A rental firm lends soldering machines to small electronics plants for runs of a few weeks. Its customers solder through-hole connectors and transformers in pairs and want both joints made at once. They need a benchtop soldering robot with two irons that feeds its own wire and cleans its own tips.

Units travel often and are programmed by beginners, so axes will be run into their ends. A worn iron must be changed on site in ten minutes with hand tools and the covers on. Two people lift the machine onto an ordinary bench. Stopping and earthing follow IEC 60204-1.

The firm keeps its stock of irons (48 V, 200 W, 17 mm barrel, tips at 350 °C) and of 1 mm solder wire on spools 60 mm across with a 20 mm bore.

The maker is a small machine builder. It can spend €15,000 on tooling, and one fitter builds each machine with hand tools.

| Target | Value |
|---|---|
| Yearly volume | 300 |
| Travel across, fore and aft, up | 400 x 400 x 100 mm |
| Turn of the iron pair | 360° |
| Speed | 300 mm/s, 300°/s |
| Work with fixture | 10 kg |
| Distance between the two joints | 50 to 120 mm |
| Repeat position at the tips, in plan | within 0.2 mm |
| Drop of the irons from rest when power fails | 5 mm at most |
| Space, all axes at their ends, cables included | 950 wide, 850 deep, 900 mm high |
| Mass | 60 kg at most |
| Supply | 230 V, 750 W; air at 5 bar |
| Build cost | €2,500 |

# The design

**What has to be moved, and how hard**

1. *Load cases.* Moves between joints are short, so I want 300 mm/s within 0.1 s, which is 3 m/s². The table with its 10 kg load is about 11.2 kg and needs 34 N. A head of about 10.6 kg needs 32 N. A lift of about 3.5 kg needs 34 N to hold and 45 N to accelerate upward. Soldering itself adds only a few newtons.

2. *The work moves fore and aft, the head moves across.* A bridge travelling over a fixed table would move about 20 kg and need a drive on each side against racking. A moving table needs one motor. The bridge can then be fixed and stiff: its 98 x 92 mm section sags less than 0.01 mm under the head. The columns stand 530 mm apart: 400 mm travel, a 111 mm carriage, two 8 mm buffers and 1.5 mm to spare at each end.

3. *One lift and one turning shaft carry both irons.* Two independent heads would set their spacing by program, but would double the lift and turn drives. The cost aim rules that out. A crossbar carries both irons on riders, which are set by hand along a 16 mm and an 8 mm rod.

**Fast axes at a stepper's price**

4. *Belts, not screws.* A screw of 10 mm lead needs 1,800 rpm for 300 mm/s, where a stepper has little torque left. A 20-tooth 3M pulley moves 60 mm a turn and needs 300 rpm. A 1.2 N m NEMA 23 motor then gives 2π x 1.2 / 0.06 = 126 N, of which I count on 70%, or 88 N. The same motor size, pulley, idler fork and belt clamp serve X, Y and Z. Open-loop steppers with optical home switches save the price of servos.

5. *Guides.* X and Y each have two 15 mm rails with four blocks. With 10 kg at the table's corner, 95 mm out and 75 mm along, the nearest block carries about 153 N, against a static rating of about 5.6 kN. The lift has one rail with two blocks, 64 mm apart. Its belt pulls about 55 mm beside the rail, which puts some 40 N on each block.

6. *Ends of travel.* Urethane buffers meet lugs on the saddle and carriage; sleeved pins stop the lift. The head brings 0.5 x 10.6 x 0.3² = 0.5 J.

**A lift that must not fall**

7. A dead stepper won't hold 34 N. A 1 N m power-off brake on the lift motor's longer shaft holds 1 / 0.00955 = 105 N. A balance spring would save holding current, but would not lock the lift in place. If the brake closes in 20 ms, the lift falls 2 mm from rest before it grips, and about 1 mm more while it stops. Firmware could open the brake's feed too late when the mains fail, so a comparator on the motion board opens it under 22 V; the lift's driver works down to 20 V.

**Turning two hot irons through a full circle**

8. *Drive.* A 0.9° NEMA 17 motor turns the shaft through 16 and 80 teeth. A full step is 0.18°, or 0.38 mm at the farther tip, 122 mm out; microsteps must divide that. Irons and crossbar, about 1.6 kg at 90 mm, need some 0.7 N m to reach 300°/s in 0.1 s; 1.5 N m is there.

9. *Leads through the shaft.* A slip ring would have to carry heater current beside thermocouple signals. One turn doesn't need it. Two 5 mm leads, 10.2 mm across together, pass an 11.4 mm liner in the hollow 17 mm shaft. They are clamped at mid-turn, so they twist 185° each way at most over about 327 mm: 566° a metre, against 720° asked of the cable. Above the shaft a free arch between two clamps takes the lift's stroke.

10. *A stop beyond one turn.* A fixed pin and lug would stop the shaft short of 360°. A loose acetal ring, pushed by a dog pin, allows 370°.

**Soft tips, soft wire, dirty solder**

11. *Tip force.* Each iron slides up 4 mm on a small rail against a spring: 0.87 N/mm, from 2.6 to 6.1 N, plus the iron's weight. That forgives uneven boards. Everything clamped to the barrel is metal, because of the heat.

12. *Feeders on the head.* Solder wire is soft, and a tube from the base would be long and drag. The feeders ride beside the head, 64 mm apart to clear 60 mm spools. The pinch spring presses a 1 mm wire with about 22 N. The price is more mass on X and an overhang at the right.

13. *Cleaning.* A wet sponge cools the tip and needs an operator. Dry brushes wipe the tips, and an air jet blows surplus solder into a lift-out cup.

**Power that stops safely**

14. The stop button opens one relay for the drivers and one for the heaters' mains, and lets the lift's brake close. Earth wires join the rear panel, floor, base sides, front panel, its two end caps, the deck's three plates and the controller's case, lid, back and face. All of these enclose mains, and anodised parts that are only screwed together may not conduct. As drawn, up to six earth wires share a stud, where IEC 60204-1 allows one to a terminal point. An earth bar in the base and one in the controller, with a screw for each wire, must part them, and each panel then gets a single wire from its bar. The heaters' 48 V supply sits in the controller on the left column, apart from the motion electronics. Nothing keeps hands off the moving 350 °C tips: they need a clear guard, with a door switch that stops the drivers and sets the brake. Its mass and cost are to be worked out.

**Making**

- *Long pieces:* base sides, front, Y bed, Y cover, columns and beam are 6063 extrusions. Six dies are the tooling. A cast-iron base would weigh 24 kg in a 10 mm deck alone. Each section stays constant; rail seats on bed and beam are milled in the same set-up as their holes.
- *Carriers and iron mounts:* milled 6061, with inside corners open to a cutter. No tooling at 300 a year.
- *Panels:* laser-cut and folded 5052 or galvanised sheet. The head cover is welded from 1.5 mm steel and powder coated.
- *Wearing pieces:* the shaft is ground 420 stainless; the feed roller is C45 with a hardened knurl.
- *Bought:* motors, drivers, rails, belts, brake, supplies, irons and brush unit.

**Assembly and service**

1. Join base sides, cross members, front and deck; add the Y axis.
2. Fit the electronics tray on the floor plate and screw it in from below.
3. Push the left column onto its dowels; add the beam with its X drive, then the right column.
4. Build up lift, brake and turning shaft; add feeders and controller, and lay the looms.
5. Seat the plugs in the base from above and close it; fit table and cleaners.
6. Clamp on the crossbar, thread its leads up the shaft and clamp them, run the lift end to end, then close the head.

An iron comes out after four cap screws and the needle arm's screw; its lead unplugs at the holder. Each side deck plate lifts off after two screws and lays the electrics open.

**Check against the brief**

- *Volume, 300:* the processes suit it; capacity to be tested. For one fitter with hand tools, the clinched nuts, studs and standoffs must arrive pressed in.
- *Travel:* met, 400 x 400 x 100 mm. With the bridge's top at 588 mm, 23 mm of the lift would lie below the bare table, and a run to its lower end would drive the tips into it. The top therefore lies at 616 mm. The tips end 5 mm above the table, and 2 mm of free run to the stop and the 2.15 mm wall of its sleeve still leave them clear. To use the tip springs' full 4 mm, a fixture must hold the joints 9 mm above the table. Only the control program keeps the tips off work and cleaners.
- *Turn:* 360° met away from the columns, missed beside them: in the last 100 mm of X the control program holds it to −30 to 75°, except for two air-jet poses. Turned to the rear, the tips reach only the table's last 44 mm. I ask the buyer whether that is enough; a full turn everywhere needs the shaft further forward, and a longer overhang.
- *Speed:* force suffices on every axis; to be tested.
- *10 kg:* the guides carry it. Centred over a cross member of 470 mm span, the load sags about 0.13 mm, which the tip springs absorb; at the table's rear edge it sags more, to be tested.
- *Joint distance:* met. At 50 mm the 32 mm holders clear by 18 mm; at 120 mm the riders, with tilt plate and screw heads, take 145 of the 178 mm between the end plates.
- *Repeat position:* to be tested; there are no encoders.
- *Drop:* about 3 mm worked out, to be tested. It depends on the brake's closing time, and on the comparator acting before the drivers lose their hold.
- *Space:* within the limits as drawn, at about 861 x 760 x 828 mm; the guard has still to fit.
- *Mass:* open. The parts add up to about 52 kg. That leaves 8 kg for the guard, earth bars, transport clamps and handles, still to be worked out. Without them, two people lift 26 kg each; handles for the base sides' T-slots must still be drawn.
- *Supply:* heaters 400 W, drivers 216 W and board 24 W make 640 W, so the supplies must reach 86% efficiency; to be tested. The jet is laid out for 5 bar.
- *Irons and spools:* met: 17 mm seats, cones for a 20 mm bore.
- *Iron change, lead life:* to be tested.
- *End impacts:* at the lift's lower end the tips clear the bare table; over work and cleaners the control program must hold the lift off. All ends to be tested.
- *Frequent travel:* not shown. Without current only the lift is locked; head and table slide freely and the crossbar turns, so each of the three needs a transport clamp, which isn't in the model yet.
- *IEC 60204-1:* each panel round the mains has its earth wire, but the earthing is missed until earth bars give each wire its own terminal point; stopping and earthing to be tested.
- *Cost and tooling:* not costed. Parts and fitter's hours must be priced against €2,500, and the six dies against €15,000, before release. Shared belt drives, open-loop steppers, one lift for two irons and extrusions serve them.

I haven't yet drawn the guard, the earth bars, the transport clamps and the handles in the model below. They hold up the release; the turn waits for the buyer.

design.py (build123d, millimetres) builds the pieces and their assembly, and ends with product, the parts list, where each made piece names the folder of its shop programs. Part 1 of 5:

FILE: design.py
"""Benchtop soldering robot with two irons: table Y, head X, lift Z and turn R, 400 x 400 x 100 mm and 360 degrees."""

import math
from collections import defaultdict
from contextlib import contextmanager

from build123d import *


# ---------------------------------------------------------------- Sizes

# ISO metric screws
PITCH = {3: 0.5, 4: 0.7, 5: 0.8, 6: 1, 8: 1.25, 10: 1.5}
CLEARANCE = {3: 3.4, 4: 4.5, 5: 5.5, 6: 6.6}
COUNTERBORE = {3: 6.5, 4: 8, 5: 9.5, 6: 11}
COUNTERSINK = 2.24  # ISO 10642 head, in diameters
CLINCH_HOLE = {3: 4.2, 4: 5.4}
SHEET, PANEL = 1.5, 2
PRESS = 0.02  # a pressed ISO 2338 m6 pin gets a reamer this much under its size


def grid(firsts, seconds):
    return [(a, b) for a in firsts for b in seconds]


def pair(half, centre=0):
    return (centre - half, centre + half)


def row(count, pitch, centre=0):
    return [centre + (k - (count - 1) / 2) * pitch for k in range(count)]


def turned(point, degrees):
    c, s = math.cos(math.radians(degrees)), math.sin(math.radians(degrees))
    return (point[0] * c - point[1] * s, point[0] * s + point[1] * c)


# Base
BASE_W, BASE_H, BASE_REAR, FOOT_D, FOOT_H = 530, 115, 636, 30, 20
DECK_Z = FOOT_H + BASE_H
NOSE_REAR, NOSE_OUT, SLOPE_TOP, SLOPE, NOSE_WALL, NOSE_CAP_T = 45, 16, 32, 38, 3, 4
NOSE_PORTS = [(41, 89), (-11, 66), (6, 4)]
NOSE_SHELF, NOSE_SCREWS_X = 8, (-200, -90, 90, 200)
BUTTON_X, BUTTON_DOWN = row(6, 47.5, 100.5), 29
ROCKER_X, PENDANT_X, SWITCH_Z = (102, 177), -186, 20
ROCKER_CUT, SMALL_ROCKER_CUT, DSUB_CUT, DSUB_SCREWS = (28, 22), (13, 19), (20, 11), 12.5  # KCD4, KCD1 and DE-9 panel cut-outs
SIDE_L, SIDE_T, SIDE_WALL, REBATE = BASE_REAR - NOSE_REAR, 20, 4, 15
T_SLOT_Z, T_SLOT_LIP = (23, 100), 2
LEDGE_T, LEDGE_SCREW, FOOT_IN = 8, 30, 44
CROSS_W, CROSS_T, CROSS_Y = 40, 20, (65, 290, 515)
DECK_SEAM, DECK_GAP, DECK_SCREW_X = 54.5, 0.3, 160
LEDGE_Z = BASE_H - PANEL - CROSS_T
CROSS_SCREWS = grid(pair(BASE_W / 2 - LEDGE_SCREW), pair(10))
FLOOR_FRONT, FLOOR_SCREW_Y, FOOT_Y = 20, row(4, 150, 335), (80, 595)
FLOOR_NOSE_SCREWS = grid(row(3, 160), [33])
FLOOR_SCREWS = grid(pair(BASE_W / 2 - LEDGE_SCREW), FLOOR_SCREW_Y) + FLOOR_NOSE_SCREWS
FEET = grid(pair(BASE_W / 2 - FOOT_IN), FOOT_Y)
REAR_T, REAR_SCREW_Z = 3, (PANEL + LEDGE_T / 2, LEDGE_Z - LEDGE_T / 2)
REAR_SCREWS = grid(pair(BASE_W / 2 - LEDGE_SCREW), REAR_SCREW_Z)
INLET_AT, FAN_AT, SERIAL_AT, USB_AT, GLAND_AT, REGULATOR_AT = (170, 60), (-125, 55), (-62, 70), (-62, 45), (-190, 85), (70, 60)
INLET_SCREWS, FAN_SCREWS, REGULATOR_SCREWS = grid(pair(20), [0]), grid(pair(25), pair(25)), grid(pair(25), [0])
GLAND_D = 16  # M16 x 1.5, for cables of 5 to 10 mm

# Electronics in the base
TRAY_W, TRAY_Y, TRAY_LIFT = 410, (90, 550), 10
TRAY_Z = FOOT_H + TRAY_LIFT + PANEL
TRAY_POSTS = grid(pair(197), (98, 270, 542))
FLOOR_EARTH, DECK_EARTH, DECK_PLATE_EARTH, FRONT_EARTH, REAR_EARTH = (130, 575), (42, 575), (200, 605), (145, 36), (135, 30)
SIDE_EARTH, CAP_EARTH = (219, 536), (24, 55)
SUPPLY, HEATER_SUPPLY, RELAY, TERMINALS, VALVE, JUNCTION = (115, 215, 30), (81, 232, 31), (34, 68, 55), (30, 98, 20), (32, 22, 40), (68, 30, 20)
SUPPLY_AT, SUPPLY_SCREWS = (140, 410), grid(pair(25), pair(75))
LARGE_DRIVER, SMALL_DRIVER = (76, 118, 34), (55, 86, 21)
DRIVER_SCREWS = {LARGE_DRIVER: grid([0], pair(112 / 2)), SMALL_DRIVER: grid([0], pair(79 / 2))}  # DM542 and DM422
LARGE_DRIVERS_AT, SMALL_DRIVERS_AT = grid([-150], row(3, 130, 310)), grid([-55], row(3, 95, 370))
RELAYS_AT, TERMINALS_AT, VALVE_AT, SPLICE_AT = grid((110, 150), [150]), (40, 330), (70, 535), (-70, 530)
RELAY_SCREWS, TERMINAL_SCREWS, VALVE_SCREWS, JUNCTION_SCREWS = grid([0], pair(30)), grid([0], pair(45)), grid(pair(12), [0]), grid(pair(30), [0])
MOTION_BOARD, MOTION_BOARD_AT, BOARD_T, BOARD_LIFT = (150, 100), (-5, 160), 1.6, 10
MOTION_BOARD_SCREWS = grid(pair(70), pair(45)) + [(0, -22), (0, 22)]
MOTION_PLUGS = {
    **{axis: (x, 43) for axis, x in zip(("Y", "X", "Z", "R", "left feed", "right feed"), row(6, 17, -14))},
    **{load: (68, y) for load, y in zip(("fan", "brush", "valve", "brake", "relay"), row(5, 11, 11))}, "power": (52, 43), "stop": (68, -25),
    "buttons": (42, -43), "head sensors": (14, -43), "X home": (-12, -43), "Y home": (-28, -43), "pendant": (-48, -43),
    "serial": (-68, -22), "USB": (-68, -4)}

# Belt axes. Each has its own frame: x along the travel from its middle, away from home; z out of the rail seat
XY_TRAVEL, Z_TRAVEL = 400, 100
RAIL_L, Z_RAIL_L, RAIL_PITCH, RAIL_W, RAIL_H, RAIL_WEB = 520, 230, 40, 15, 10, 5.5  # MGN15
BLOCK_L, BLOCK_W, BLOCK_H, BLOCK_X, BLOCK_HOLES = 42, 32, 16, 32, grid(pair(10), pair(12.5))  # MGN15C
NEMA23_SIDE, NEMA23_L, NEMA23_FLANGE, NEMA23_PILOT, NEMA23_HOLES = 56.4, 56, 5, 38.1, 47.14 / 2
NEMA17_SIDE, NEMA17_L, TURN_MOTOR_L, NEMA17_PILOT, NEMA17_HOLES = 42, 40, 48, 22, 31 / 2
MOTOR_SOCKET_Z = 4.5
BELT_PITCH, PULLEY_TEETH, BELT_W, BELT_BACK, BELT_Z = 3, 20, 15, 1.3, 9  # HTD 3M
PULLEY_D = round(PULLEY_TEETH * BELT_PITCH / math.pi - 0.76, 1)
FLANGE_D, GROOVE_HALF, GROOVE_DEPTH, RELIEF_HALF, RELIEF_Z = 22, 14, 3, 12, 17.5
IDLER_W, FORK_H, FORK_EAR, FORK_SCREWS = 17.6, 24, 5, grid([-22], pair(7))
CLAMP_TEETH, CLAMP_SLOT, CLAMP_SEAT, JAW_T, JAW_SCREW_Z = 12, 3, (28, 36), 1.5, 12.5
CLAMP_SCREWS, JAW_SCREWS = grid(pair(4, 4.5), [0]), grid(pair(5.5), [JAW_SCREW_Z])
SENSOR_BACK, SENSOR_Y, SENSOR_EAR, SENSOR_SCREWS = 14, -1, 2, (7, 19)
STRIKER_X, STRIKER_Y, STRIKER_Z = BLOCK_X + BLOCK_L / 2 + 0.5, (13, 26), RAIL_H + 1  # the lugs that meet the buffers ahead of the blocks

# Y axis
Y_MID, Y_NOW, Y_RAILS, Y_IDLER, Y_MOTOR = 333, -186, pair(33), -257, 257
BED_ENDS, BED_W, BED_T, BED_SCREW_BACK, BED_SCREW_HALF = pair(287), 112, 6, 10, 46.5
BED_SCREWS = grid([y - BED_SCREW_BACK - Y_MID for y in CROSS_Y], pair(BED_SCREW_HALF))
Y_BUFFERS, SADDLE_TOP = grid(pair(19), [15]), 20.5
Y_END_T, Y_END_SCREWS = 6, grid(pair(39), [-BED_T / 2])
Y_COVER_W, Y_COVER_TOP, Y_COVER_T, Y_COVER_LIP, Y_COVER_SCREW = 116, 25, 3.5, (2, 12), 30
Y_COVER_SCREWS = grid((BED_ENDS[0] - Y_END_T / 2, BED_ENDS[1] + Y_END_T / 2), pair(Y_COVER_SCREW))
SADDLE_L, TABLE_Z, TABLE, TABLE_SCREWS = 112, 31, (150, 190, 8), grid(pair(29), pair(64))

# Bridge and X axis
COLUMN_T, COLUMN_D, COLUMN_FRONT, COLUMN_TOP, COLUMN_WALL, CAP_T = 28, 92, 528, 616, 5, 3  # at the lift's lower end the tips stay 5 above the table
COLUMN_Y, COLUMN_Z = COLUMN_FRONT + COLUMN_D / 2, FOOT_H + CAP_T
COLUMN_L = COLUMN_TOP - CAP_T - COLUMN_Z
COLUMN_BOLT, COLUMN_PORT, STRIP_W, STRIP_T, STRIP_IN = 35, 24.5, 45, 1, 2.3
COLUMN_DOWEL_D, COLUMN_DOWELS = 6, [(-COLUMN_BOLT, 40), (COLUMN_BOLT, 78)]  # from the column's middle and the base's underside
LOOM_SLOT, LOOM_SLOT_R, LOOM_LOW_Z, LOOM_HIGH_Y = (30, 40), 8, 79, 578
BEAM_H, BEAM_WALL, BEAM_WEB, BEAM_LIP = 98, 4, 9, 24
BEAM_Z, BEAM_SEAT_Y, BEAM_BACK = COLUMN_TOP - BEAM_H / 2, COLUMN_FRONT + BEAM_LIP, BEAM_LIP - COLUMN_D
BEAM_PORTS, BEAM_DOWELS, X_BUFFERS = grid(pair(40), (-14, -36)), grid(pair(32), [-BEAM_WEB / 2]), grid(pair(20), [16.5])
X_NOW, X_RAILS, X_IDLER, X_MOTOR = 40, pair(28.5), -235, 235
X_COVER, X_COVER_SCREWS = (570, 80, 3), grid(pair(279), pair(15))
MOTOR_HATCH_L, MOTOR_LID_L = 97, 102
MOTOR_LID_X = (BASE_W - MOTOR_LID_L) / 2
MOTOR_LID_SCREWS = grid(pair(40, MOTOR_LID_X), pair(37))
CARRIAGE_L, CARRIAGE_FLOOR, CARRIAGE_TOP, CARRIAGE_SCREWS = 111, 22.5, 38, grid(pair(43), pair(49.5))
CHAIN_Y, CHAIN_T, CHAIN_R, CHAIN_END_H, CHAIN_LOOP_X, CHAIN_FIXED_X, CHAIN_MOVING_X = 652, 20, 48, 24, -190, -95, 75
CHAIN_END_SCREWS, CHAIN_TRAY_X, CHAIN_TRAY_SCREWS = grid([22], pair(12)), (-285, -60), grid(row(3, 80, -165), [552])
CHAIN_ARM_T, CHAIN_LANES, LOOM_EXIT = 6, row(4, 9.5), (-20, -20)

# Head and Z axis
HEAD_W, HEAD_D, HEAD_BOTTOM, HEAD_TOP, HEAD_BEND, HOOD_D, HOOD_H = 112, 104, 503, 828, 4.5, 63, 85
HEAD_REAR, PLATE_T = BEAM_SEAT_Y - CARRIAGE_TOP, 10
HEAD_SCREW_Z = row(3, 100, 648)
SHAFT_X, SHAFT_Y = 18, 458
Z_BELT_X, Z_MID, Z_NOW, Z_IDLER, Z_MOTOR = 63, 623, -22, 88, -165
Z_RAIL = SHAFT_X - Z_BELT_X
STOP_PIN_D, STOP_PIN_L, Z_STOPS = 8, 32, grid(pair(111), [-22])
PLATE_SCREWS = [(Z_MID - BEAM_Z - v, X_NOW + u - Z_BELT_X) for u, v in CARRIAGE_SCREWS]
SLIDE_TOP, SLIDE_L = 24.5, 106
BRAKE_D, BRAKE_L, BRAKE_Z, BRAKE_SET_Z, BRAKE_SCREWS = 56, 28, 30, 21.5, [turned((0, -24), 120 * k) for k in range(3)]
BRAKE_HUB_D, BRAKE_DISC_D, BRAKE_DISC_Z, BRAKE_ROOF, BRAKE_MOUNT_SCREWS = 16, 40, (3, 7), 5, grid(pair(12), pair(23))
HEAD_LOOM_D, HEAD_LOOM_HOLE, JUNCTION_AT = 10, (-126, -20), (-70, -19)

# R axis, heights from the crossbar's top
TOOL_Z, SHAFT_D, SHAFT_END = 433, 17, -6
R_RANGE, R_OVERRUN = pair(180, 90), 5  # half a turn each way from facing the feeders
SHAFT_BORE, SHAFT_MOUTH, LINER_D, LINER_BORE, COLLAR_D, COLLAR_Z, LOWER_BEARING_Z = 12, 13.4, 11.8, 11.4, 19, 181, 191
BEARING_BORE, BEARING_D, BEARING_W, BEARING_LAND = SHAFT_D, 30, 7, 21.2  # 6903
SPACER_D, SPACER_L, SLEEVE_L, WAVE_T, LOCKNUT_T, R_PULLEY_L = 21, 8, 45, 1, 7, 20
VANE_Z, VANE_T, VANE_R, VANE_HUB_D, DOG_D, DOG_Z = 166, 2, 17.5, 22, 5, 176
RING_D, RING_R, RING_Z, RING_SWING = 27, 20.5, (173, 188.5), (R_RANGE[1] - R_RANGE[0] + 2 * R_OVERRUN) / 4
UPPER_BEARING_Z = LOWER_BEARING_Z + BEARING_W + SLEEVE_L
R_PULLEY_Z = UPPER_BEARING_Z + BEARING_W + SPACER_L
LOCKNUT_Z = R_PULLEY_Z + R_PULLEY_L
HOUSING_W, HOUSING_FRONT, HOUSING_LIP = 50, -19, 2
HOUSING_BACK, HOUSING_Z = HEAD_REAR - PLATE_T - SLIDE_TOP - SHAFT_Y, LOWER_BEARING_Z - HOUSING_LIP
HOUSING_H = UPPER_BEARING_Z + BEARING_W + WAVE_T - HOUSING_Z
HOUSING_SCREWS, HOUSING_TOP_SCREWS = grid(pair(19.5), (14, 48)), grid(pair(18), (-12, 16))
R_PLATE_T, R_MOTOR_AT, R_TEETH, R_BELT_W = 4, (50, -14), (16, 80), 9  # GT2
R_PULLEY_D = [round(teeth * 2 / math.pi - 0.51, 1) for teeth in R_TEETH]
FLAT = 0.5  # depth of the flats under set screws

# Service loop of the leads from the head to the lift: x and y from the R axis, heights from the bench
IRON_LEAD = 5  # robot cable for twists of 720 degrees a metre each way: 3 x 0.5 mm2 and a thermocouple pair in PTFE, PUR sheath
R_MOTOR_LEAD, R_HOME_LEAD = 4, 2.5  # these and the iron leads bear a radius of 20 in motion
IRON_LANES, R_MOTOR_LANE, R_HOME_LANE = pair(IRON_LEAD / 2 + 0.1), -9, -14.5
HEAD_CLAMP_Z, LIFT_CLAMP_Z, LOOP_Z, LOOP_NOTCH = 736, 755, 777, (-21, 11)  # the middles of the clamps and of the arch
LEAD_CLAMP_X, LEAD_CLAMP_H, LEAD_CLAMP_T, LEAD_SCREW_X = (-25, 14), 10, 8, (-20, 9)
LEAD_SQUEEZE, LEAD_SPREAD = 0.1, 1  # a groove is this share shallower and this much wider than its leads
LEAD_RISER_Y, LEAD_FOOT_SCREWS, LEAD_ROOF_Z, LEAD_WINDOW, LEAD_WINDOW_R = -39, grid(LEAD_SCREW_X, [-28.5]), 725, 16, 3
LEAD_FOOT_Z, LEAD_SEAT_Y = TOOL_Z + HOUSING_Z + HOUSING_H + R_PLATE_T, IRON_LEAD / 2
CABLE_TIE_W, CABLE_TIE_T, CABLE_TIE_Z = 2.5, 1, 706
CABLE_TIE_X = (R_HOME_LANE - (R_HOME_LEAD + CABLE_TIE_T) / 2, R_MOTOR_LANE + (R_MOTOR_LEAD + CABLE_TIE_T) / 2)

# Crossbar
HUB_H, HUB_NECK, HUB_D, HUB_SCREWS, HUB_PINCH = 29, 11, 28, grid([-14], pair(8)), (15, 20)
BAR_L, BAR_D, BAR_T, BAR_END_T, BAR_END_SCREW = 194, 36, 7, 8, (0, 12)
MAIN_ROD_D, MAIN_ROD_AT, GUIDE_ROD_D, GUIDE_ROD_AT = 16, (4, -33), 8, (-9, -15)
ROD_L = BAR_L - 2 * BAR_END_T
BAR_SCREWS = grid(pair((BAR_L - BAR_END_T) / 2), BAR_END_SCREW)
RIDER_X, RIDER_W, RIDER_BACK, RIDER_SCREWS, TILT_SCREW_Z, TILT_PLATE_T = (-60, 40), 20, 20, grid([-15], (-31, -53)), -69, 3

# Irons. Each has its own frame: z up the iron from its tip, y to the rear
TIP_AT, LEAN, IRON_D, CUSHION = (-106, -176), 11, 17, 4
HOLDER_W, HOLDER_Z, HOLDER_FRONT, HOLDER_BACK, HOLDER_GAP, HOLDER_NOTCH = 32, (82, 141), -13, 23, 1, (14, 4)
HOLDER_L = HOLDER_Z[1] - HOLDER_Z[0]
IRON_L, IRON_PLUG_L = HOLDER_Z[1] - HOLDER_NOTCH[1], 8
HOLDER_CAP_SCREWS, HOLDER_SCREWS = grid(pair(12), (5, HOLDER_L - 5)), grid([0], (12, 36))
IRON_SLIDE_W, IRON_SLIDE_T, LUG_T = 26, 7, 7
MINI_RAIL_L, MINI_RAIL_TOP, MINI_H, MINI_BLOCK_Z, MINI_HOLES = 55, 180, 10, 154, grid(pair(8), pair(7.5))  # MGN9H
BRACKET_FACE, BRACKET_T, BRACKET_Z = HOLDER_BACK + IRON_SLIDE_T + MINI_H, 10, (108, 201)
TILT_SCREWS = grid([BRACKET_FACE + BRACKET_T / 2], (162.5, 118))
CUSHION_Y, SPRING_SEAT_D, SPRING_SEAT = 34, 5, 3
CUSHION_SPRING = dict(wire=0.45, outer=4.5, active_coils=7, free_length=13, fitted_length=10)
ARM_Z, ARM_T, ARM_REACH, ARM_PINCH, ARM_TURN, NEEDLE_ROD_Z = 72, 8, 32, 21, (-140, -20), 30
NEEDLE_ROD_D, NEEDLE_ROD_L, SWIVEL, SWIVEL_Z, NEEDLE_SLOPE = 4, 65, 8, 35, 50  # so steep that a needle enters the brush cleaner with its tip
THUMB_THREAD_L, THUMB_NECK_D, THUMB_HEAD_D, THUMB_HEAD_L, THUMB_L = 17, 4.6, 9, 10, 30

# Wire feeders. Each has its own frame: the wire runs down z, and x points to its thumb screw
FEEDER_W, FEEDER_H, FEEDER_FRONT, FEEDER_BACK, FEEDER_COVER_T = 63, 60, -10, 37, 3
FEEDERS_X, FEEDER_PITCH, FEEDER_Y, FEEDER_Z = 201, 64, 437, 582
FEEDER_SCREWS = grid(pair(26), pair(25))
ROLLER_X, ROLLER_D, ROLLER_Y, ROLLER_SCREW_Y, ROLLER_BORE_L, KNURL_W = -7.5, 14, (-7, 35), 28, 18, 6
PINCH_NOSE, PINCH_X, PINCH_END, PINCH_LIFT, POCKET_HALF, POCKET_FLOOR = 1.5, 6, 25, 1.5, 9, 8
PINCH_SPRING = dict(wire=0.7, outer=4.5, active_coils=6, free_length=12, fitted_length=10)
UPRIGHT_W, UPRIGHT_T, SPINDLE_Z, UPRIGHT_SCREW = 62, 6, 117, 20
SPINDLE_D, SPINDLE_L, SPINDLE_THREAD_L, CONE_D, CONE_L, SPOOL_NUT_D, SPOOL_NUT_L = 12, 100, 14, 22, 12, 25, 18
ARM_PLATE_Z, ARM_PLATE_T, ARM_PLATE_SCREW_X, CHAIN_ARM_SCREWS = 622, 12, (40, 86), grid((100, 118), [524])
SENSOR_BLOCK, SENSOR_BLOCK_SCREW = (80, 30, 22), (-18, 8)
PLUNGER_HEAD_D = 4  # passes the wire sensor's M5 x 0.5 thread

# Temperature controller, from the middle of its lower front edge
BOX_W, BOX_D, BOX_H, BOX_Z = 120, 144, 300, 84
BOX_X = -BASE_W / 2 - COLUMN_T - BOX_W / 2
BOX_FEET, BOX_MOUNT_Z = grid(pair(50), (14, 130)), (70, 260)
TIE_BAR, TIE_X, TIE_SCREW_Y = 12, pair(33), pair(45, BOX_D / 2)
BOX_TIES = grid(TIE_X, (SHEET + TIE_BAR / 2, BOX_H - PANEL - TIE_BAR / 2))
CHANNEL_Z, DISPLAY, DISPLAY_UP, KEY_X, KEY_DOWN, KEY_D = (240, 165), (69, 33), 10, row(3, 26), 19, 13
CHANNEL_SWITCHES, FOIL_T = grid(pair(20), [103]), 0.5
HEATER_BOARD, HEATER_BOARD_SCREWS, HEATER_BOARD_Y = (100, 72), grid(pair(45), pair(31)), 12
HEATER_PLUGS = {"power": (-28, 28), "heater": (6, 28), "thermocouple": (28, 28), "switch": (-42, 19)}
HEATER_SUPPLY_SCREWS, BOX_GLANDS = grid(pair(30), pair(100, BOX_H / 2)), [(0, 17), (0, 283)]
CASE_EARTH, LID_EARTH, BACK_EARTH, FACE_EARTH = (0, 22), (-48, 70), (50, 273), (0, 70)

# Tip cleaners, each from the middle of its lower front edge
BRUSH_AT, BRUSH_UNIT, BRUSH_HOOD_L, BRUSH_X, BRUSH_Z = (-211, 440), (82, 125, 76), 85, pair(15, 5), 52
BRUSH_HOOD_SCREWS = grid([69], (8, 48))
BRUSH_SCREWS, BRUSH_PLATE_SCREWS, BRUSH_LEAD = grid(pair(20), [112]), grid(pair(20), [135]), (0, 108)
AIR_BOX_AT, AIR_BOX, AIR_END_T, AIR_WALL = (236, 445), (50, 135, 90), 4, 2.5
AIR_BOX_SCREWS, AIR_FITTING, AIR_RISER_Y, AIR_BAR = grid([0], (30, 102)), (-11, 16), 115, 6
AIR_INSIDE, AIR_PORT_IN = (AIR_END_T, AIR_BOX[1] - AIR_END_T), AIR_WALL + 0.2 + AIR_BAR / 2
AIR_PORTS = grid(pair(AIR_BOX[0] / 2 - AIR_PORT_IN), (AIR_PORT_IN, AIR_BOX[2] - AIR_PORT_IN))
CUP, CUP_Y, CUP_R, CUP_WALL = (32, 92, 30), 66, 8.5, 2
POST_HOLDER_Z, POST_HOLDER_SCREWS, POST_AT, JET_Z, JET_TURN, JET_SLOPE = 56, (-6, 4), (14, -8), 112, -65, 15

# ---------------------------------------------------------------- Features

CUT = Mode.SUBTRACT
WAYS = {"+X": (1, 0, 0), "-X": (-1, 0, 0), "+Y": (0, 1, 0), "-Y": (0, -1, 0), "+Z": (0, 0, 1), "-Z": (0, 0, -1)}
BELOW = (Align.CENTER, Align.CENTER, Align.MAX)


def spot(axis, level, at):
    """The point at a level along an axis; at holds the other two coordinates, in the order x, y, z."""
    return {"X": (level, *at), "Y": (at[0], level, at[1]), "Z": (*at, level)}[axis]


def facing(side, level=0, at=(0, 0)):
    """A place on a face, with z pointing out of it."""
    return Plane(spot(side[1], level, at), x_dir=(0, 1, 0) if side[1] == "X" else (1, 0, 0), z_dir=WAYS[side]).location


def across(axis, level):
    return {"X": Plane.YZ.offset(level), "Y": Plane.XZ.offset(-level), "Z": Plane.XY.offset(level)}[axis]


def shifted(points, by):
    return [(a + by[0], b + by[1]) for a, b in points]


def handed(outline, hand):
    return [(hand * corner[0], *corner[1:]) for corner in outline]


def symmetric(half):
    return half + handed(half, -1)[::-1]


def pad(axis, span, outline, mode=Mode.ADD):
    """An outline extruded along an axis; a corner's third number is its radius."""
    with BuildSketch(across(axis, span[0])) as sketch:
        Polygon(*[corner[:2] for corner in outline], align=None)
        for a, b, radius in (corner for corner in outline if len(corner) == 3):
            fillet(sketch.vertices().sort_by_distance((a, b, 0))[0], radius)
    extrude(sketch.sketch, span[1] - span[0], dir=WAYS["+" + axis], mode=mode)


def slab(axis, span, first, second, radius=0, at=((0, 0),), mode=Mode.ADD):
    """Rectangles, with round corners if asked, extruded along an axis."""
    size = abs(first[1] - first[0]), abs(second[1] - second[0])
    with BuildSketch(across(axis, span[0])) as sketch:
        with Locations(*shifted(at, (sum(first) / 2, sum(second) / 2))):
            RectangleRounded(*size, radius) if radius else Rectangle(*size)
    extrude(sketch.sketch, span[1] - span[0], dir=WAYS["+" + axis], mode=mode)


def window(axis, span, size, at, radius=0):
    slab(axis, span, pair(size[0] / 2), pair(size[1] / 2), radius, at, CUT)


def disc(axis, span, diameter, at=((0, 0),), mode=Mode.ADD):
    with BuildSketch(across(axis, span[0])) as sketch:
        with Locations(*at):
            Circle(diameter / 2)
    extrude(sketch.sketch, span[1] - span[0], dir=WAYS["+" + axis], mode=mode)


def hexagon(span, flats, mode=Mode.ADD):
    with BuildSketch(across("Z", span[0])) as sketch:
        RegularPolygon(flats / 2, 6, major_radius=False)
    extrude(sketch.sketch, span[1] - span[0], mode=mode)


def slots(axis, span, length, width, at, angle=0):
    with BuildSketch(across(axis, span[0])) as sketch:
        with Locations(*at):
            SlotOverall(length, width, rotation=angle)
    extrude(sketch.sketch, span[1] - span[0], dir=WAYS["+" + axis], mode=CUT)


def spun(profile, mode=Mode.ADD):
    """A profile of (diameter, z) revolved about z."""
    with BuildSketch(Plane.XZ) as sketch:
        Polygon(*[(d / 2, z) for d, z in profile], align=None)
    revolve(sketch.sketch, Axis.Z, mode=mode)


def folded(p, axis, span, path, thickness, radius):
    """Sheet bent square at each corner of a path, which runs anticlockwise along its outside."""
    p.fold = (axis, span, path, thickness, radius)
    inward = [Vector(a[1] - b[1], b[0] - a[0]).normalized() * thickness for a, b in zip(path, path[1:])]
    steps = [inward[0], *(a + b for a, b in zip(inward, inward[1:])), inward[-1]]
    inside = [(a + step.X, b + step.Y) for (a, b), step in zip(path, steps)]
    pad(axis, span, [path[0], *((*c, radius + thickness) for c in path[1:-1]), path[-1], inside[-1], *((*c, radius) for c in inside[-2:0:-1]), inside[0]])


def noted(p, side, level, points, **sizes):
    """Enters cuts in the piece's hole table, and keeps the shape that it had before the first of them."""
    if not vars(p).get("table"):
        p.table, p.blank = [], p.part
    p.table += [dict(side=side, at=spot(side[1], level, at), **sizes) for at in points]
    return [facing(side, level, at) for at in points]


def drill(p, side, level, points, d, depth, kind="through"):
    """Holes; kind is through, blind, flat (a flat bottom), reamed, blind reamed or bored."""
    with Locations(*noted(p, side, level, points, kind=kind, d=d, depth=depth)):
        Cylinder(d / 2, depth, align=BELOW, mode=CUT)
        if kind == "blind reamed":
            Cylinder(d / 2 - 0.1, depth + 0.6, align=BELOW, mode=CUT)
    if "reamed" in kind or kind == "bored":
        countersink(p, side, level, points, d + 0.8, d)


def countersink(p, side, level, points, d, hole):
    with Locations(*noted(p, side, level, points, kind="countersink", d=d, depth=(d - hole) / 2)):
        Cone(hole / 2, d / 2, (d - hole) / 2, align=BELOW, mode=CUT)


def clear(p, side, level, points, m, depth, sunk=0, cone=False):
    """Clearance holes for screws of size m, counterbored or countersunk."""
    drill(p, side, level, points, CLEARANCE[m], depth)
    if sunk:
        drill(p, side, level, points, COUNTERBORE[m], sunk, "flat")
    if cone:
        countersink(p, side, level, points, COUNTERSINK * m, CLEARANCE[m])


def tap(p, side, level, points, m, depth, through=False, pitch=None):
    """Tapped holes; a blind one is drilled three pitches deeper."""
    pitch = pitch or PITCH[m]
    with Locations(*noted(p, side, level, points, kind="tapped" if through else "blind tapped", d=m, depth=depth, pitch=pitch)):
        Cylinder(m / 2, depth, align=BELOW, mode=CUT)
        if not through:
            Cylinder((m - pitch) / 2, depth + 3 * pitch, align=BELOW, mode=CUT)


def thread(p, span, m, pitch=None):
    """An outside thread along z."""
    disc("Z", span, m)
    noted(p, "+Z", span[1], [(0, 0)], kind="male", d=m, depth=span[1] - span[0], pitch=pitch or PITCH[m])


def done(p):
    """The finished piece, with its hole table, its shape before drilling and its folds."""
    part = p.part
    HOLE_TABLES[id(part)] = (vars(p).get("table", []), vars(p).get("blank", part), vars(p).get("fold"), part)
    return part


HOLE_TABLES = {}


def rail_screws(length, rails):
    return grid(row(math.ceil(length / RAIL_PITCH), RAIL_PITCH), rails)


def block_screws(rails):
    return [hole for block in grid(pair(BLOCK_X), rails) for hole in shifted(BLOCK_HOLES, block)]


def motor_screws(x):
    return grid(pair(NEMA23_HOLES, x), pair(NEMA23_HOLES))


def sensor_x(travel):
    return -travel / 2 - SENSOR_BACK


def drive_holes(p, web, travel, length, rails, motor):
    """What the three belt axes share: threads for rails, motor and home switch, and the way for the switch's lead."""
    tap(p, "+Z", 0, rail_screws(length, rails), 3, web, True)
    tap(p, "+Z", 0, motor_screws(motor), 4, web, True)  # NEMA 23
    tap(p, "+Z", -GROOVE_DEPTH, [(sensor_x(travel) + x, SENSOR_Y) for x in SENSOR_SCREWS], 3, web - GROOVE_DEPTH, True)
    drill(p, "+Z", -GROOVE_DEPTH, [(sensor_x(travel), SENSOR_Y)], 5, web - GROOVE_DEPTH)


def strikers(length):
    for hand in (-1, 1):
        slab("Z", (STRIKER_Z, BLOCK_H), (hand * STRIKER_X, hand * length / 2), STRIKER_Y, at=[(0, 0), (0, -sum(STRIKER_Y))])


def carrier_holes(p, top, rails):
    clear(p, "+Z", top, block_screws(rails), 3, top - BLOCK_H, cone=True)
    clear(p, "+Z", top, CLAMP_SCREWS, 3, top - RELIEF_Z, cone=True)


def on_deck(points):
    """Points of the Y axis, as x and y of the base."""
    return [(-v, Y_MID + u) for u, v in points]


def on_crossbar(point):
    """A point (y, z) of an iron, as y and z of the crossbar."""
    return shifted([turned(point, -LEAN)], TIP_AT)[0]


# ---------------------------------------------------------------- Base

def base_side(hand):
    """Hollow extrusion with two T-slots outside, and ledges for floor and cross members inside."""
    def t_slot(z):
        half = [(0, 3.2), (T_SLOT_LIP, 3.2), (T_SLOT_LIP, 5.5), (7, 5.5), (9, 3.2)]
        return [(x, z + h) for x, h in half] + [(x, z - h) for x, h in half[::-1]]

    low, seat, inner = PANEL + LEDGE_T, BASE_H - PANEL, SIDE_T - SIDE_WALL
    outline = [(0, 0, 1.5), (REBATE, 0), (REBATE, PANEL), (FOOT_IN + 8, PANEL), (FOOT_IN + 8, low), (SIDE_T, low, 2),
               (SIDE_T, LEDGE_Z - LEDGE_T, 2), (LEDGE_SCREW + 10, LEDGE_Z - LEDGE_T), (LEDGE_SCREW + 10, LEDGE_Z), (SIDE_T, LEDGE_Z),
               (SIDE_T, seat), (REBATE, seat), (REBATE, seat - 2), (12, seat - 2), (12, BASE_H), (0, BASE_H, 2.5),
               *t_slot(T_SLOT_Z[1]), *t_slot(T_SLOT_Z[0])]
    void = [(SIDE_WALL, 6), (inner, 6), (inner, seat - 6), (12, seat - 6), (12, T_SLOT_Z[1] - 9, 3), (SIDE_WALL, T_SLOT_Z[1] - 9),
            (SIDE_WALL, T_SLOT_Z[0] + 9), (12, T_SLOT_Z[0] + 9, 3), (12, T_SLOT_Z[0] - 9, 3), (SIDE_WALL, T_SLOT_Z[0] - 9)]
    with BuildPart() as p:
        pad("Y", (0, SIDE_L), handed(outline, hand))
        pad("Y", (0, SIDE_L), handed(void, hand), CUT)
        if hand > 0:
            window("X", (0, SIDE_T), [size + 6 for size in LOOM_SLOT], [(COLUMN_Y - NOSE_REAR, LOOM_LOW_Z - FOOT_H)], LOOM_SLOT_R)
        tap(p, "+Z", LEDGE_Z, grid([hand * LEDGE_SCREW], [y + dy - NOSE_REAR for y in CROSS_Y for _, dy in CROSS_SCREWS[:2]]), 6, LEDGE_T, True)
        tap(p, "-Z", PANEL, grid([hand * LEDGE_SCREW], [y - NOSE_REAR for y in FLOOR_SCREW_Y]), 4, LEDGE_T, True)
        tap(p, "-Z", PANEL, grid([hand * FOOT_IN], [y - NOSE_REAR for y in FOOT_Y]), 6, LEDGE_T, True)
        tap(p, "+Z", PANEL + LEDGE_T, [(hand * (BASE_W / 2 - SIDE_EARTH[0]), SIDE_EARTH[1] - NOSE_REAR)], 4, LEDGE_T, True)
        tap(p, "+Y", SIDE_L, grid([hand * LEDGE_SCREW], REAR_SCREW_Z), 4, 8)
        drill(p, "-X" if hand > 0 else "+X", 0, shifted(COLUMN_DOWELS, (COLUMN_Y - NOSE_REAR, 0)), COLUMN_DOWEL_D - PRESS, SIDE_T, "reamed")
    return done(p)


def make_left_side():
    return base_side(1)


def make_right_side():
    return base_side(-1)


def make_cross_member():
    with BuildPart() as p:
        slab("X", pair(BASE_W / 2 - SIDE_T - 0.5), pair(CROSS_W / 2), (0, CROSS_T))
        clear(p, "+Z", CROSS_T, CROSS_SCREWS, 6, CROSS_T, sunk=8)
        tap(p, "+Z", CROSS_T, grid(pair(DECK_SCREW_X), [0]), 3, 8)
        tap(p, "+Z", CROSS_T, grid(pair(BED_SCREW_HALF), [-BED_SCREW_BACK]), 5, 10)
        tap(p, "+Z", CROSS_T, shifted(on_deck(FORK_SCREWS), (0, Y_IDLER - CROSS_Y[0])), 4, 8)
        clear(p, "+Y", CROSS_W / 2, grid(NOSE_SCREWS_X, [CROSS_T / 2]), 5, CROSS_W, sunk=8)
    return done(p)


def slope_z(y):
    return BASE_H - (SLOPE_TOP - y) * math.tan(math.radians(SLOPE))


NOSE_OUTLINE = [(NOSE_REAR, BASE_H), (SLOPE_TOP, BASE_H, 6), (-NOSE_OUT, slope_z(-NOSE_OUT), 4), (-NOSE_OUT, 59, 4), (0, 46), (0, 0, 1.5)]
BUTTON_PLACES = [Pos(x, SLOPE_TOP, BASE_H) * Rot(SLOPE, 0, 0) * Pos(0, -BUTTON_DOWN) for x in BUTTON_X]
BUTTON_HOLES = [19.2, 19.2, 19.2, 19.2, 22.3, 19.2]  # 19 mm push buttons; IEC 60947-5-1 for the stop


def make_front_panel():
    """Extruded nose with the sloped button face and three screw ports."""
    half, low, under = BASE_W / 2 - NOSE_CAP_T, NOSE_SHELF, NOSE_WALL / math.cos(math.radians(SLOPE))
    lip, front = NOSE_REAR - LEDGE_T, NOSE_WALL - NOSE_OUT
    inside = [(FLOOR_FRONT - 0.5, 0), (FLOOR_FRONT - 0.5, PANEL), (NOSE_REAR, PANEL), (NOSE_REAR, low), (NOSE_WALL, low), (NOSE_WALL, 47.5),
              (front, 60.5), (front, slope_z(front) - under), (SLOPE_TOP, BASE_H - under), (lip, BASE_H - under), (lip, 85), (NOSE_REAR, 85)]
    with BuildPart() as p:
        pad("X", pair(half), NOSE_OUTLINE + inside)
        disc("X", pair(half), 8, [NOSE_PORTS[1]])
        window("Y", (0, NOSE_WALL), ROCKER_CUT, grid(ROCKER_X, [SWITCH_Z]), 2.5)
        window("Y", (0, NOSE_WALL), DSUB_CUT, [(PENDANT_X, SWITCH_Z)], 2.5)
        tap(p, "-Y", 0, grid(pair(DSUB_SCREWS, PENDANT_X), [SWITCH_Z]), 3, NOSE_WALL, True)
        tap(p, "+Y", NOSE_REAR, grid(NOSE_SCREWS_X, [LEDGE_Z + CROSS_T / 2]), 5, LEDGE_T, True)
        tap(p, "-Z", PANEL, FLOOR_NOSE_SCREWS + [FRONT_EARTH], 4, low - PANEL, True)
        tap(p, "+X", half, NOSE_PORTS, 3, 7)
        tap(p, "-X", -half, NOSE_PORTS, 3, 7)
        for place, d in zip(BUTTON_PLACES, BUTTON_HOLES):
            with Locations(place):
                Hole(d / 2, NOSE_WALL + 1)
    return done(p)


def make_front_cap():
    with BuildPart() as p:
        pad("X", pair(NOSE_CAP_T / 2), NOSE_OUTLINE + [(NOSE_REAR, 0)])
        disc("X", pair(NOSE_CAP_T / 2), 4, [CAP_EARTH], CUT)
        clear(p, "+X", NOSE_CAP_T / 2, NOSE_PORTS, 3, NOSE_CAP_T)
    return done(p)


DECK_Y, BUSH_D = (NOSE_REAR + DECK_GAP, BASE_REAR - DECK_GAP), 10
DECK_NUTS = {-1: shifted(BRUSH_PLATE_SCREWS, BRUSH_AT), 1: shifted(AIR_BOX_SCREWS, AIR_BOX_AT)}
DECK_BUSHES = {-1: shifted([BRUSH_LEAD], BRUSH_AT), 1: shifted([(AIR_FITTING[0], AIR_RISER_Y)], AIR_BOX_AT)}
DECK_SCREWS = grid([DECK_SCREW_X], CROSS_Y[::2])


def make_deck():
    """The deck's fixed middle; the Y bed's screws hold it to the cross members."""
    t = (0, PANEL)
    with BuildPart() as p:
        slab("Z", t, pair(DECK_SEAM - DECK_GAP), DECK_Y, 1)
        window("Z", t, (60, 60), on_deck([(Y_MOTOR, 0)]), 3)
        disc("Z", t, 6, on_deck(BED_SCREWS + shifted(FORK_SCREWS, (Y_IDLER, 0))), CUT)
        slots("Z", t, 32, 8, on_deck([(sensor_x(XY_TRAVEL) + 10, SENSOR_Y)]), 90)
        disc("Z", t, 4, [DECK_EARTH], CUT)
    return done(p)


def deck_plate(hand):
    """Lies in a side's rebate, tucked under the Y bed; it lifts off with its cleaner and lays the electrics open."""
    t = (0, PANEL)
    with BuildPart() as p:
        slab("Z", t, (hand * DECK_SEAM, hand * (BASE_W / 2 - REBATE)), DECK_Y, 1)
        disc("Z", t, CLINCH_HOLE[4], DECK_NUTS[hand], CUT)
        disc("Z", t, 4, handed([DECK_PLATE_EARTH], hand), CUT)
        disc("Z", t, BUSH_D, DECK_BUSHES[hand] + shifted(BRUSH_SCREWS, BRUSH_AT) * (hand < 0), CUT)
        clear(p, "+Z", PANEL, handed(DECK_SCREWS, hand), 3, PANEL, cone=True)
    return done(p)


def make_left_deck_plate():
    return deck_plate(-1)


def make_right_deck_plate():
    return deck_plate(1)


def make_floor():
    """Comes down over the feet, with the electronics on it."""
    t = (0, PANEL)
    with BuildPart() as p:
        slab("Z", t, pair(BASE_W / 2 - REBATE - 0.5), (FLOOR_FRONT, BASE_REAR - 0.5), 2)
        disc("Z", t, 5, FLOOR_SCREWS, CUT)
        disc("Z", t, FOOT_D + 2, FEET, CUT)
        disc("Z", t, CLINCH_HOLE[3], TRAY_POSTS, CUT)
        disc("Z", t, 4, [FLOOR_EARTH], CUT)
        slots("Z", t, 32, 4, grid(row(24, 14), [68]), 90)  # air inlet
    return done(p)


def make_rear_panel():
    t = (0, REAR_T)
    with BuildPart() as p:
        slab("Y", t, pair(BASE_W / 2), (0, BASE_H), 2.5)
        disc("Y", t, 5, REAR_SCREWS + shifted(FAN_SCREWS, FAN_AT), CUT)
        window("Y", t, (29, 33), [INLET_AT], 2)  # IEC 60320 C14
        window("Y", t, DSUB_CUT, [SERIAL_AT], 2.5)
        window("Y", t, (14, 13), [USB_AT], 1)
        disc("Y", t, 12.2, [REGULATOR_AT], CUT)
        disc("Y", t, GLAND_D + 0.2, [GLAND_AT], CUT)
        disc("Y", t, 4, [REAR_EARTH], CUT)
        for z, length in zip(row(7, 7.5), (30, 44, 52, 56, 52, 44, 30)):
            slots("Y", t, length, 4.5, [(FAN_AT[0], FAN_AT[1] + z)])
        sockets = [hole for at in (SERIAL_AT, USB_AT) for hole in shifted(grid(pair(DSUB_SCREWS), [0]), at)]
        tap(p, "+Y", REAR_T, sockets + shifted(INLET_SCREWS, INLET_AT) + shifted(REGULATOR_SCREWS, REGULATOR_AT), 3, REAR_T, True)
    return done(p)


TRAY_UNITS = [("Axis driver", LARGE_DRIVERS_AT, DRIVER_SCREWS[LARGE_DRIVER]), ("Small driver", SMALL_DRIVERS_AT, DRIVER_SCREWS[SMALL_DRIVER]),
              ("Stop relay", RELAYS_AT, RELAY_SCREWS), ("Terminal block", [TERMINALS_AT], TERMINAL_SCREWS), ("Air valve", [VALVE_AT], VALVE_SCREWS),
              ("Junction block", [SPLICE_AT], JUNCTION_SCREWS)]
TRAY_SCREWS = [hole for _, where, holes in TRAY_UNITS for at in where for hole in shifted(holes, at)]
EAR_T = 3  # the fixing ears of drivers, relay, terminals and valve


def make_electronics_tray():
    t = (-PANEL, 0)
    with BuildPart() as p:
        slab("Z", t, pair(TRAY_W / 2), TRAY_Y, 4)
        disc("Z", t, 3.8, TRAY_POSTS, CUT)
        disc("Z", t, CLEARANCE[4], shifted(SUPPLY_SCREWS, SUPPLY_AT), CUT)
        disc("Z", t, CLINCH_HOLE[3], shifted(MOTION_BOARD_SCREWS, MOTION_BOARD_AT) + TRAY_SCREWS, CUT)
    return done(p)


# ---------------------------------------------------------------- Pieces that X, Y and Z share

def make_idler_fork():
    """Slides in the groove to tension the belt, and is locked by two screws in slots."""
    floor, ear = -GROOVE_DEPTH, FORK_EAR - GROOVE_DEPTH
    width = pair(GROOVE_HALF - 0.2)
    with BuildPart() as p:
        slab("Z", (floor, ear), (-28, 7), width)
        slab("Z", (floor, floor + FORK_H), (-16, 7), pair(FLANGE_D / 2))
        slab("Z", pair(IDLER_W / 2 + 0.1, BELT_Z), (-12, 7), width, mode=CUT)
        slots("Z", (floor, ear), 7.5, CLEARANCE[4], FORK_SCREWS)
        drill(p, "+Z", floor + FORK_H, [(0, 0)], 5 - PRESS, FORK_H, "reamed")
    return done(p)


JAW_L, JAW_Y = CLAMP_TEETH * BELT_PITCH, PULLEY_D / 2 + BELT_BACK


def make_belt_clamp():
    """Takes six HTD 3M teeth of each end of the belt. The carrier's seat backs the boss of the set screws; the fin breaks the home switch's beam."""
    end, boss, wall, face, outer, bottom = JAW_L / 2 + 0.5, 10, 5.7, PULLEY_D / 2, CLAMP_SEAT[1] / 2 - 0.1, BELT_Z - BELT_W / 2
    (rear, front), fin = pair(7.5, 4.5), pair(1, SENSOR_Y)
    with BuildPart() as p:
        pad("Z", (-2, RELIEF_Z), [(front, -5), (front, wall, 3), (end, wall), (end, face), (boss, face, 2.8), (boss, outer), (-boss, outer), (-boss, face, 2.8), (-end, face), (-end, wall),
                                  (rear, wall, 2.8), (rear, fin[1], 2.8), (-SENSOR_BACK, fin[1]), (-SENSOR_BACK, fin[0]), (rear, fin[0], 2.8), (rear, -5)])
        slab("Z", (-2, bottom), pair(end), (-5, wall), mode=CUT)
        slab("Z", (-2, 0.5), pair(end), (GROOVE_HALF - 0.5, outer), mode=CUT)
        slab("Z", (bottom, RELIEF_Z), pair(end), (face, face + CLAMP_SLOT), mode=CUT)
        drill(p, "+Z", RELIEF_Z, grid(row(CLAMP_TEETH, BELT_PITCH), [face - 0.3]), 2, RELIEF_Z - bottom, "flat")
        tap(p, "+Z", RELIEF_Z, CLAMP_SCREWS, 3, 6.5)
        tap(p, "+Y", outer, JAW_SCREWS, 4, outer - face - CLAMP_SLOT, True)
    return done(p)


def make_belt_jaw():
    """Fills the clamp's slot behind the belt, so that the teeth can't leave their grooves even under slack screws."""
    with BuildPart() as p:
        slab("Y", (0, JAW_T), pair(JAW_L / 2), pair(BELT_W / 2), 1)
    return done(p)

# ---------------------------------------------------------------- Y axis

def make_y_bed():
    half, wall, rim = BED_W / 2, 4, 5
    eave = [(DECK_SEAM - 0.5, -BED_T), (DECK_SEAM - 0.5, DECK_GAP - BED_T), (half, DECK_GAP - BED_T)]  # over the deck plates' edges
    with BuildPart() as p:
        pad("X", BED_ENDS, symmetric([*eave, (half, rim, 1), (half - wall, rim, 1), (half - wall, 0), (GROOVE_HALF, 0), (GROOVE_HALF, -GROOVE_DEPTH)]))
        disc("Z", (-BED_T, 0), NEMA23_PILOT + 0.1, [(Y_MOTOR, 0)], CUT)
        drive_holes(p, BED_T, XY_TRAVEL, RAIL_L, Y_RAILS, Y_MOTOR)
        clear(p, "+Z", 0, BED_SCREWS, 5, BED_T)
        clear(p, "+Z", -GROOVE_DEPTH, shifted(FORK_SCREWS, (Y_IDLER, 0)), 4, BED_T - GROOVE_DEPTH)
        tap(p, "-X", BED_ENDS[0], Y_END_SCREWS, 3, 7)
        tap(p, "+X", BED_ENDS[1], Y_END_SCREWS, 3, 7)
    return done(p)


def make_y_end_plate():
    half, top = BED_W / 2 - 0.3, Y_COVER_TOP - Y_COVER_T
    with BuildPart() as p:
        pad("X", pair(Y_END_T / 2), symmetric([(half, -BED_T), (half, top, 2)]))
        clear(p, "+X", Y_END_T / 2, Y_END_SCREWS, 3, Y_END_T)
        tap(p, "+X", Y_END_T / 2, Y_BUFFERS, 4, Y_END_T, True)
        tap(p, "+Z", top, grid([0], pair(Y_COVER_SCREW)), 3, 6)
    return done(p)


def make_y_cover():
    """An extruded channel that spans from end plate to end plate, and bears a hand."""
    half, lip = Y_COVER_W / 2, Y_COVER_TOP - Y_COVER_LIP[1]
    inner = half - Y_COVER_LIP[0]
    with BuildPart() as p:
        pad("X", (BED_ENDS[0] - Y_END_T, BED_ENDS[1] + Y_END_T), symmetric([(inner, Y_COVER_TOP - Y_COVER_T, 1), (inner, lip), (half, lip), (half, Y_COVER_TOP, 3)]))
        drill(p, "+Z", Y_COVER_TOP, Y_COVER_SCREWS, 3.6, Y_COVER_T)
    return done(p)


def make_saddle():
    """Dips under the cover's lips and rises outside them to the table."""
    inner, outer, lip = 49.5, 69, (54, 59.5)
    half = [(RELIEF_HALF, RELIEF_Z), (RELIEF_HALF, BLOCK_H), (inner, BLOCK_H), (inner, 6), (outer, 6), (outer, TABLE_Z), (lip[1], TABLE_Z),
            (lip[1], 10), (lip[0], 10), (lip[0], SADDLE_TOP)]
    with BuildPart() as p:
        pad("X", pair(SADDLE_L / 2), symmetric(half))
        strikers(SADDLE_L)
        window("Z", (BLOCK_H, SADDLE_TOP), (36, FLANGE_D + 4), grid(pair(SADDLE_L / 2), [0]), 6.5)  # room for pulley and fork
        window("Z", (BLOCK_H, RELIEF_Z), CLAMP_SEAT, [(0, 0)], 3)
        carrier_holes(p, SADDLE_TOP, Y_RAILS)
        drill(p, "+Y", outer, JAW_SCREWS, 4.2, outer - inner)  # the way to the belt clamp's set screws
        tap(p, "+Z", TABLE_Z, TABLE_SCREWS, 5, 10)
    return done(p)


def make_table():
    with BuildPart() as p:
        slab("Z", (0, TABLE[2]), pair(TABLE[0] / 2), pair(TABLE[1] / 2), 2)
        clear(p, "+Z", TABLE[2], TABLE_SCREWS, 5, TABLE[2], cone=True)
    return done(p)


# ---------------------------------------------------------------- Bridge

def on_column(points):
    """Points of the beam's section, as y and z of a column."""
    return [(BEAM_SEAT_Y - w - COLUMN_Y, BEAM_Z + v - COLUMN_Z) for v, w in points]


COLUMN_BOLTS = grid(pair(COLUMN_BOLT), [z - CAP_T for z in T_SLOT_Z])
COLUMN_WINDOWS = [(0, LOOM_LOW_Z - COLUMN_Z), (LOOM_HIGH_Y - COLUMN_Y, BEAM_Z - COLUMN_Z)]


def column(hand):
    """Three-cell extrusion; x runs outward from its inner face. Bolts bear on the inner wall, and a strip slides into the outer face."""
    inner, outer = ("-X", "+X")[::hand]
    length, t, half = (0, COLUMN_L), COLUMN_T, COLUMN_D / 2
    groove, cell, bed = STRIP_W / 2 + 0.2, 21, COLUMN_T - STRIP_IN
    rear = [(t, groove - 1.5), (t - 1, groove - 1.5), (t - 1, groove), (bed, groove)]
    outline = [(0, half, 2), (t, half, 2), *rear, *((x, -y) for x, y in rear[::-1]), (t, -half, 2), (0, -half, 2)]
    with BuildPart() as p:
        pad("Z", length, handed(outline, hand))
        window("Z", length, (1.2, 1.5), grid([0], pair(STRIP_W / 2)))  # two lines down the inner face
        slab("Z", length, (hand * COLUMN_WALL, hand * (bed - 3)), pair(cell), 1, mode=CUT)
        slab("Z", length, (hand * COLUMN_WALL, hand * (t - COLUMN_WALL)), pair(6.5), 1, grid([0], pair(COLUMN_BOLT)), CUT)
        if hand < 0:
            window("X", (-COLUMN_WALL, 0), LOOM_SLOT, COLUMN_WINDOWS, LOOM_SLOT_R)
            tap(p, outer, -t, grid(pair(COLUMN_BOLT), [BOX_Z + z - COLUMN_Z for z in BOX_MOUNT_Z]), 4, COLUMN_WALL, True)
        clear(p, inner, 0, COLUMN_BOLTS + on_column(BEAM_PORTS), 6, COLUMN_WALL)
        drill(p, outer, hand * t, COLUMN_BOLTS, COUNTERBORE[6], COLUMN_WALL)
        drill(p, outer, hand * bed, on_column(BEAM_PORTS), COUNTERBORE[6], 3)
        drill(p, inner, 0, on_column(BEAM_DOWELS), 4.1, COLUMN_WALL, "reamed")
        drill(p, inner, 0, shifted(COLUMN_DOWELS, (0, -CAP_T)), COLUMN_DOWEL_D + 0.1, COLUMN_WALL, "reamed")
        tap(p, inner, 0, on_column(X_BUFFERS), 4, COLUMN_WALL, True)
        tap(p, "-Y", -half, [(hand * (x - BASE_W / 2), BEAM_Z + z - COLUMN_Z) for x, z in X_COVER_SCREWS[2:]], 4, 4.5, True)
        tap(p, "+Z", COLUMN_L, grid([hand * t / 2], pair(COLUMN_PORT)), 3, 8)
        tap(p, "-Z", 0, grid([hand * t / 2], pair(COLUMN_PORT)), 3, 8)
    return done(p)


def make_left_column():
    return column(-1)


def make_right_column():
    return column(1)


def make_column_strip():
    with BuildPart() as p:
        slab("X", (0, STRIP_T), pair(STRIP_W / 2), (0, COLUMN_L - 0.5), 1)
    return done(p)


def make_column_cap():
    with BuildPart() as p:
        slab("Z", (0, CAP_T), pair(COLUMN_T / 2), pair(COLUMN_D / 2), 2)
        clear(p, "+Z", CAP_T, grid([0], pair(COLUMN_PORT)), 3, CAP_T, cone=True)
    return done(p)


CHAIN_TOP_Z = ARM_PLATE_Z + ARM_PLATE_T - CHAIN_END_H / 2
CHAIN_LOW_Z = CHAIN_TOP_Z - 2 * CHAIN_R
CHAIN_TRAY_Z = CHAIN_LOW_Z - CHAIN_END_H / 2


def make_beam():
    """A closed box that holds the X motor, with the rails in its open front."""
    ends, half = pair(BASE_W / 2), BEAM_H / 2
    inner, back = half - BEAM_WALL, (BEAM_BACK, BEAM_BACK + BEAM_WALL)
    boss, (near, far) = BEAM_PORTS[-1][0] - 6, [w for _, w in BEAM_PORTS[:2]]
    with BuildPart() as p:
        pad("X", ends, symmetric([(half, BEAM_BACK, 2), (half, BEAM_LIP, 2), (inner, BEAM_LIP), (inner, 0), (GROOVE_HALF, 0), (GROOVE_HALF, -GROOVE_DEPTH)]))
        pad("X", ends, symmetric([(inner, back[1], 2), (inner, far - 6), (boss, far - 6, 5), (boss, far + 6, 5), (inner, far + 6),
                                  (inner, near - 6), (boss, near - 6, 5), (boss, -BEAM_WEB)]), CUT)
        disc("Z", (-BEAM_WEB, 0), NEMA23_PILOT + 0.1, [(X_MOTOR, 0)], CUT)
        window("Z", back, (2 * MOTOR_HATCH_L, 59), [(ends[1], 0)], 5)  # for the motor, and for the fingers at its plug
        window("Z", back, LOOM_SLOT[::-1], [LOOM_EXIT], LOOM_SLOT_R)
        drive_holes(p, BEAM_WEB, XY_TRAVEL, RAIL_L, X_RAILS, X_MOTOR)
        tap(p, "+Z", -GROOVE_DEPTH, shifted(FORK_SCREWS, (X_IDLER, 0)), 4, BEAM_WEB - GROOVE_DEPTH, True)
        tap(p, "-Z", BEAM_BACK, MOTOR_LID_SCREWS + shifted(CHAIN_TRAY_SCREWS, (0, -BEAM_Z)), 3, BEAM_WALL, True)
        drill(p, "+Y", half, shifted(JAW_SCREWS, (X_NOW, 0)), 5, BEAM_WALL)  # the way to the belt clamp's set screws
        for side, x in zip(("-X", "+X"), ends):
            tap(p, side, x, BEAM_PORTS, 6, 13)
            drill(p, side, x, BEAM_DOWELS, 4 - PRESS, 8, "blind reamed")
    return done(p)


def make_beam_cover():
    with BuildPart() as p:
        slab("Z", (0, X_COVER[2]), pair(X_COVER[0] / 2), pair(X_COVER[1] / 2), 1.5)
        disc("Z", (0, X_COVER[2]), 5, X_COVER_SCREWS, CUT)
    return done(p)


def make_motor_lid():
    with BuildPart() as p:
        slab("Z", (-SHEET, 0), pair(MOTOR_LID_L / 2), pair(44), 3)
        disc("Z", (-SHEET, 0), CLEARANCE[3], shifted(MOTOR_LID_SCREWS, (-MOTOR_LID_X, 0)), CUT)
        slots("Z", (-SHEET, 0), 40, 4, grid([X_MOTOR - MOTOR_LID_X], row(5, 10)))
    return done(p)


def make_x_carriage():
    """Reaches round both edges of the beam's cover."""
    half = [(RELIEF_HALF, RELIEF_Z), (RELIEF_HALF, BLOCK_H), (44, BLOCK_H), (44, 26), (55, 26), (55, CARRIAGE_TOP), (41, CARRIAGE_TOP), (41, CARRIAGE_FLOOR)]
    with BuildPart() as p:
        pad("X", pair(CARRIAGE_L / 2), symmetric(half))
        strikers(CARRIAGE_L)
        window("Z", (BLOCK_H, RELIEF_Z), CLAMP_SEAT, [(0, 0)], 3)
        window("Z", (BLOCK_H, CARRIAGE_FLOOR), (76, 2 * RELIEF_HALF), grid(pair(CARRIAGE_L / 2), [0]), 5.5)
        slots("Z", (CARRIAGE_FLOOR, CARRIAGE_TOP), 90.4, 8.4, [(u, 0) for u, v in block_screws([0]) if v > 0], 90)  # the driver's way to the outer screws
        carrier_holes(p, CARRIAGE_FLOOR, X_RAILS)
        tap(p, "+Z", CARRIAGE_TOP, CARRIAGE_SCREWS, 5, 12, True)
    return done(p)


def make_chain_tray():
    """Hangs behind the beam; y from the beam's back, z from the tray's floor."""
    width = 2 * (CHAIN_Y - COLUMN_FRONT - COLUMN_D)
    with BuildPart() as p:
        folded(p, "X", CHAIN_TRAY_X, [(0, 44), (0, -PANEL), (width, -PANEL), (width, 12)], PANEL, PANEL)
        disc("Y", (0, PANEL), 3.8, shifted(CHAIN_TRAY_SCREWS, (0, -CHAIN_TRAY_Z)), CUT)
        disc("Z", (-PANEL, 0), CLINCH_HOLE[3], shifted(CHAIN_END_SCREWS, (CHAIN_FIXED_X, width / 2)), CUT)
    return done(p)


def make_chain_arm():
    """Reaches over the beam to the chain's moving end, where its origin lies."""
    holes = shifted(CHAIN_ARM_SCREWS, (-CHAIN_MOVING_X, -CHAIN_Y))
    front = holes[0][1] - 8
    with BuildPart() as p:
        pad("Z", (0, CHAIN_ARM_T), [(16, front, 3), (52, front, 3), (52, -40, 3), (32, 20, 3), (0, 20, 3), (0, -20, 3), (16, -50, 3)])
        clear(p, "+Z", CHAIN_ARM_T, holes, 4, CHAIN_ARM_T)
        tap(p, "+Z", CHAIN_ARM_T, CHAIN_END_SCREWS, 3, CHAIN_ARM_T, True)
    return done(p)


# ---------------------------------------------------------------- Head and Z axis

PLATE_EDGES = pair(HEAD_W / 2 - SHEET, X_NOW - Z_BELT_X)
ARM_PLATE_SCREWS = grid(ARM_PLATE_SCREW_X, [ARM_PLATE_Z + ARM_PLATE_T / 2])
ARM_PLATE_HOLES = [(Z_MID - z, x - Z_BELT_X) for x, z in ARM_PLATE_SCREWS]
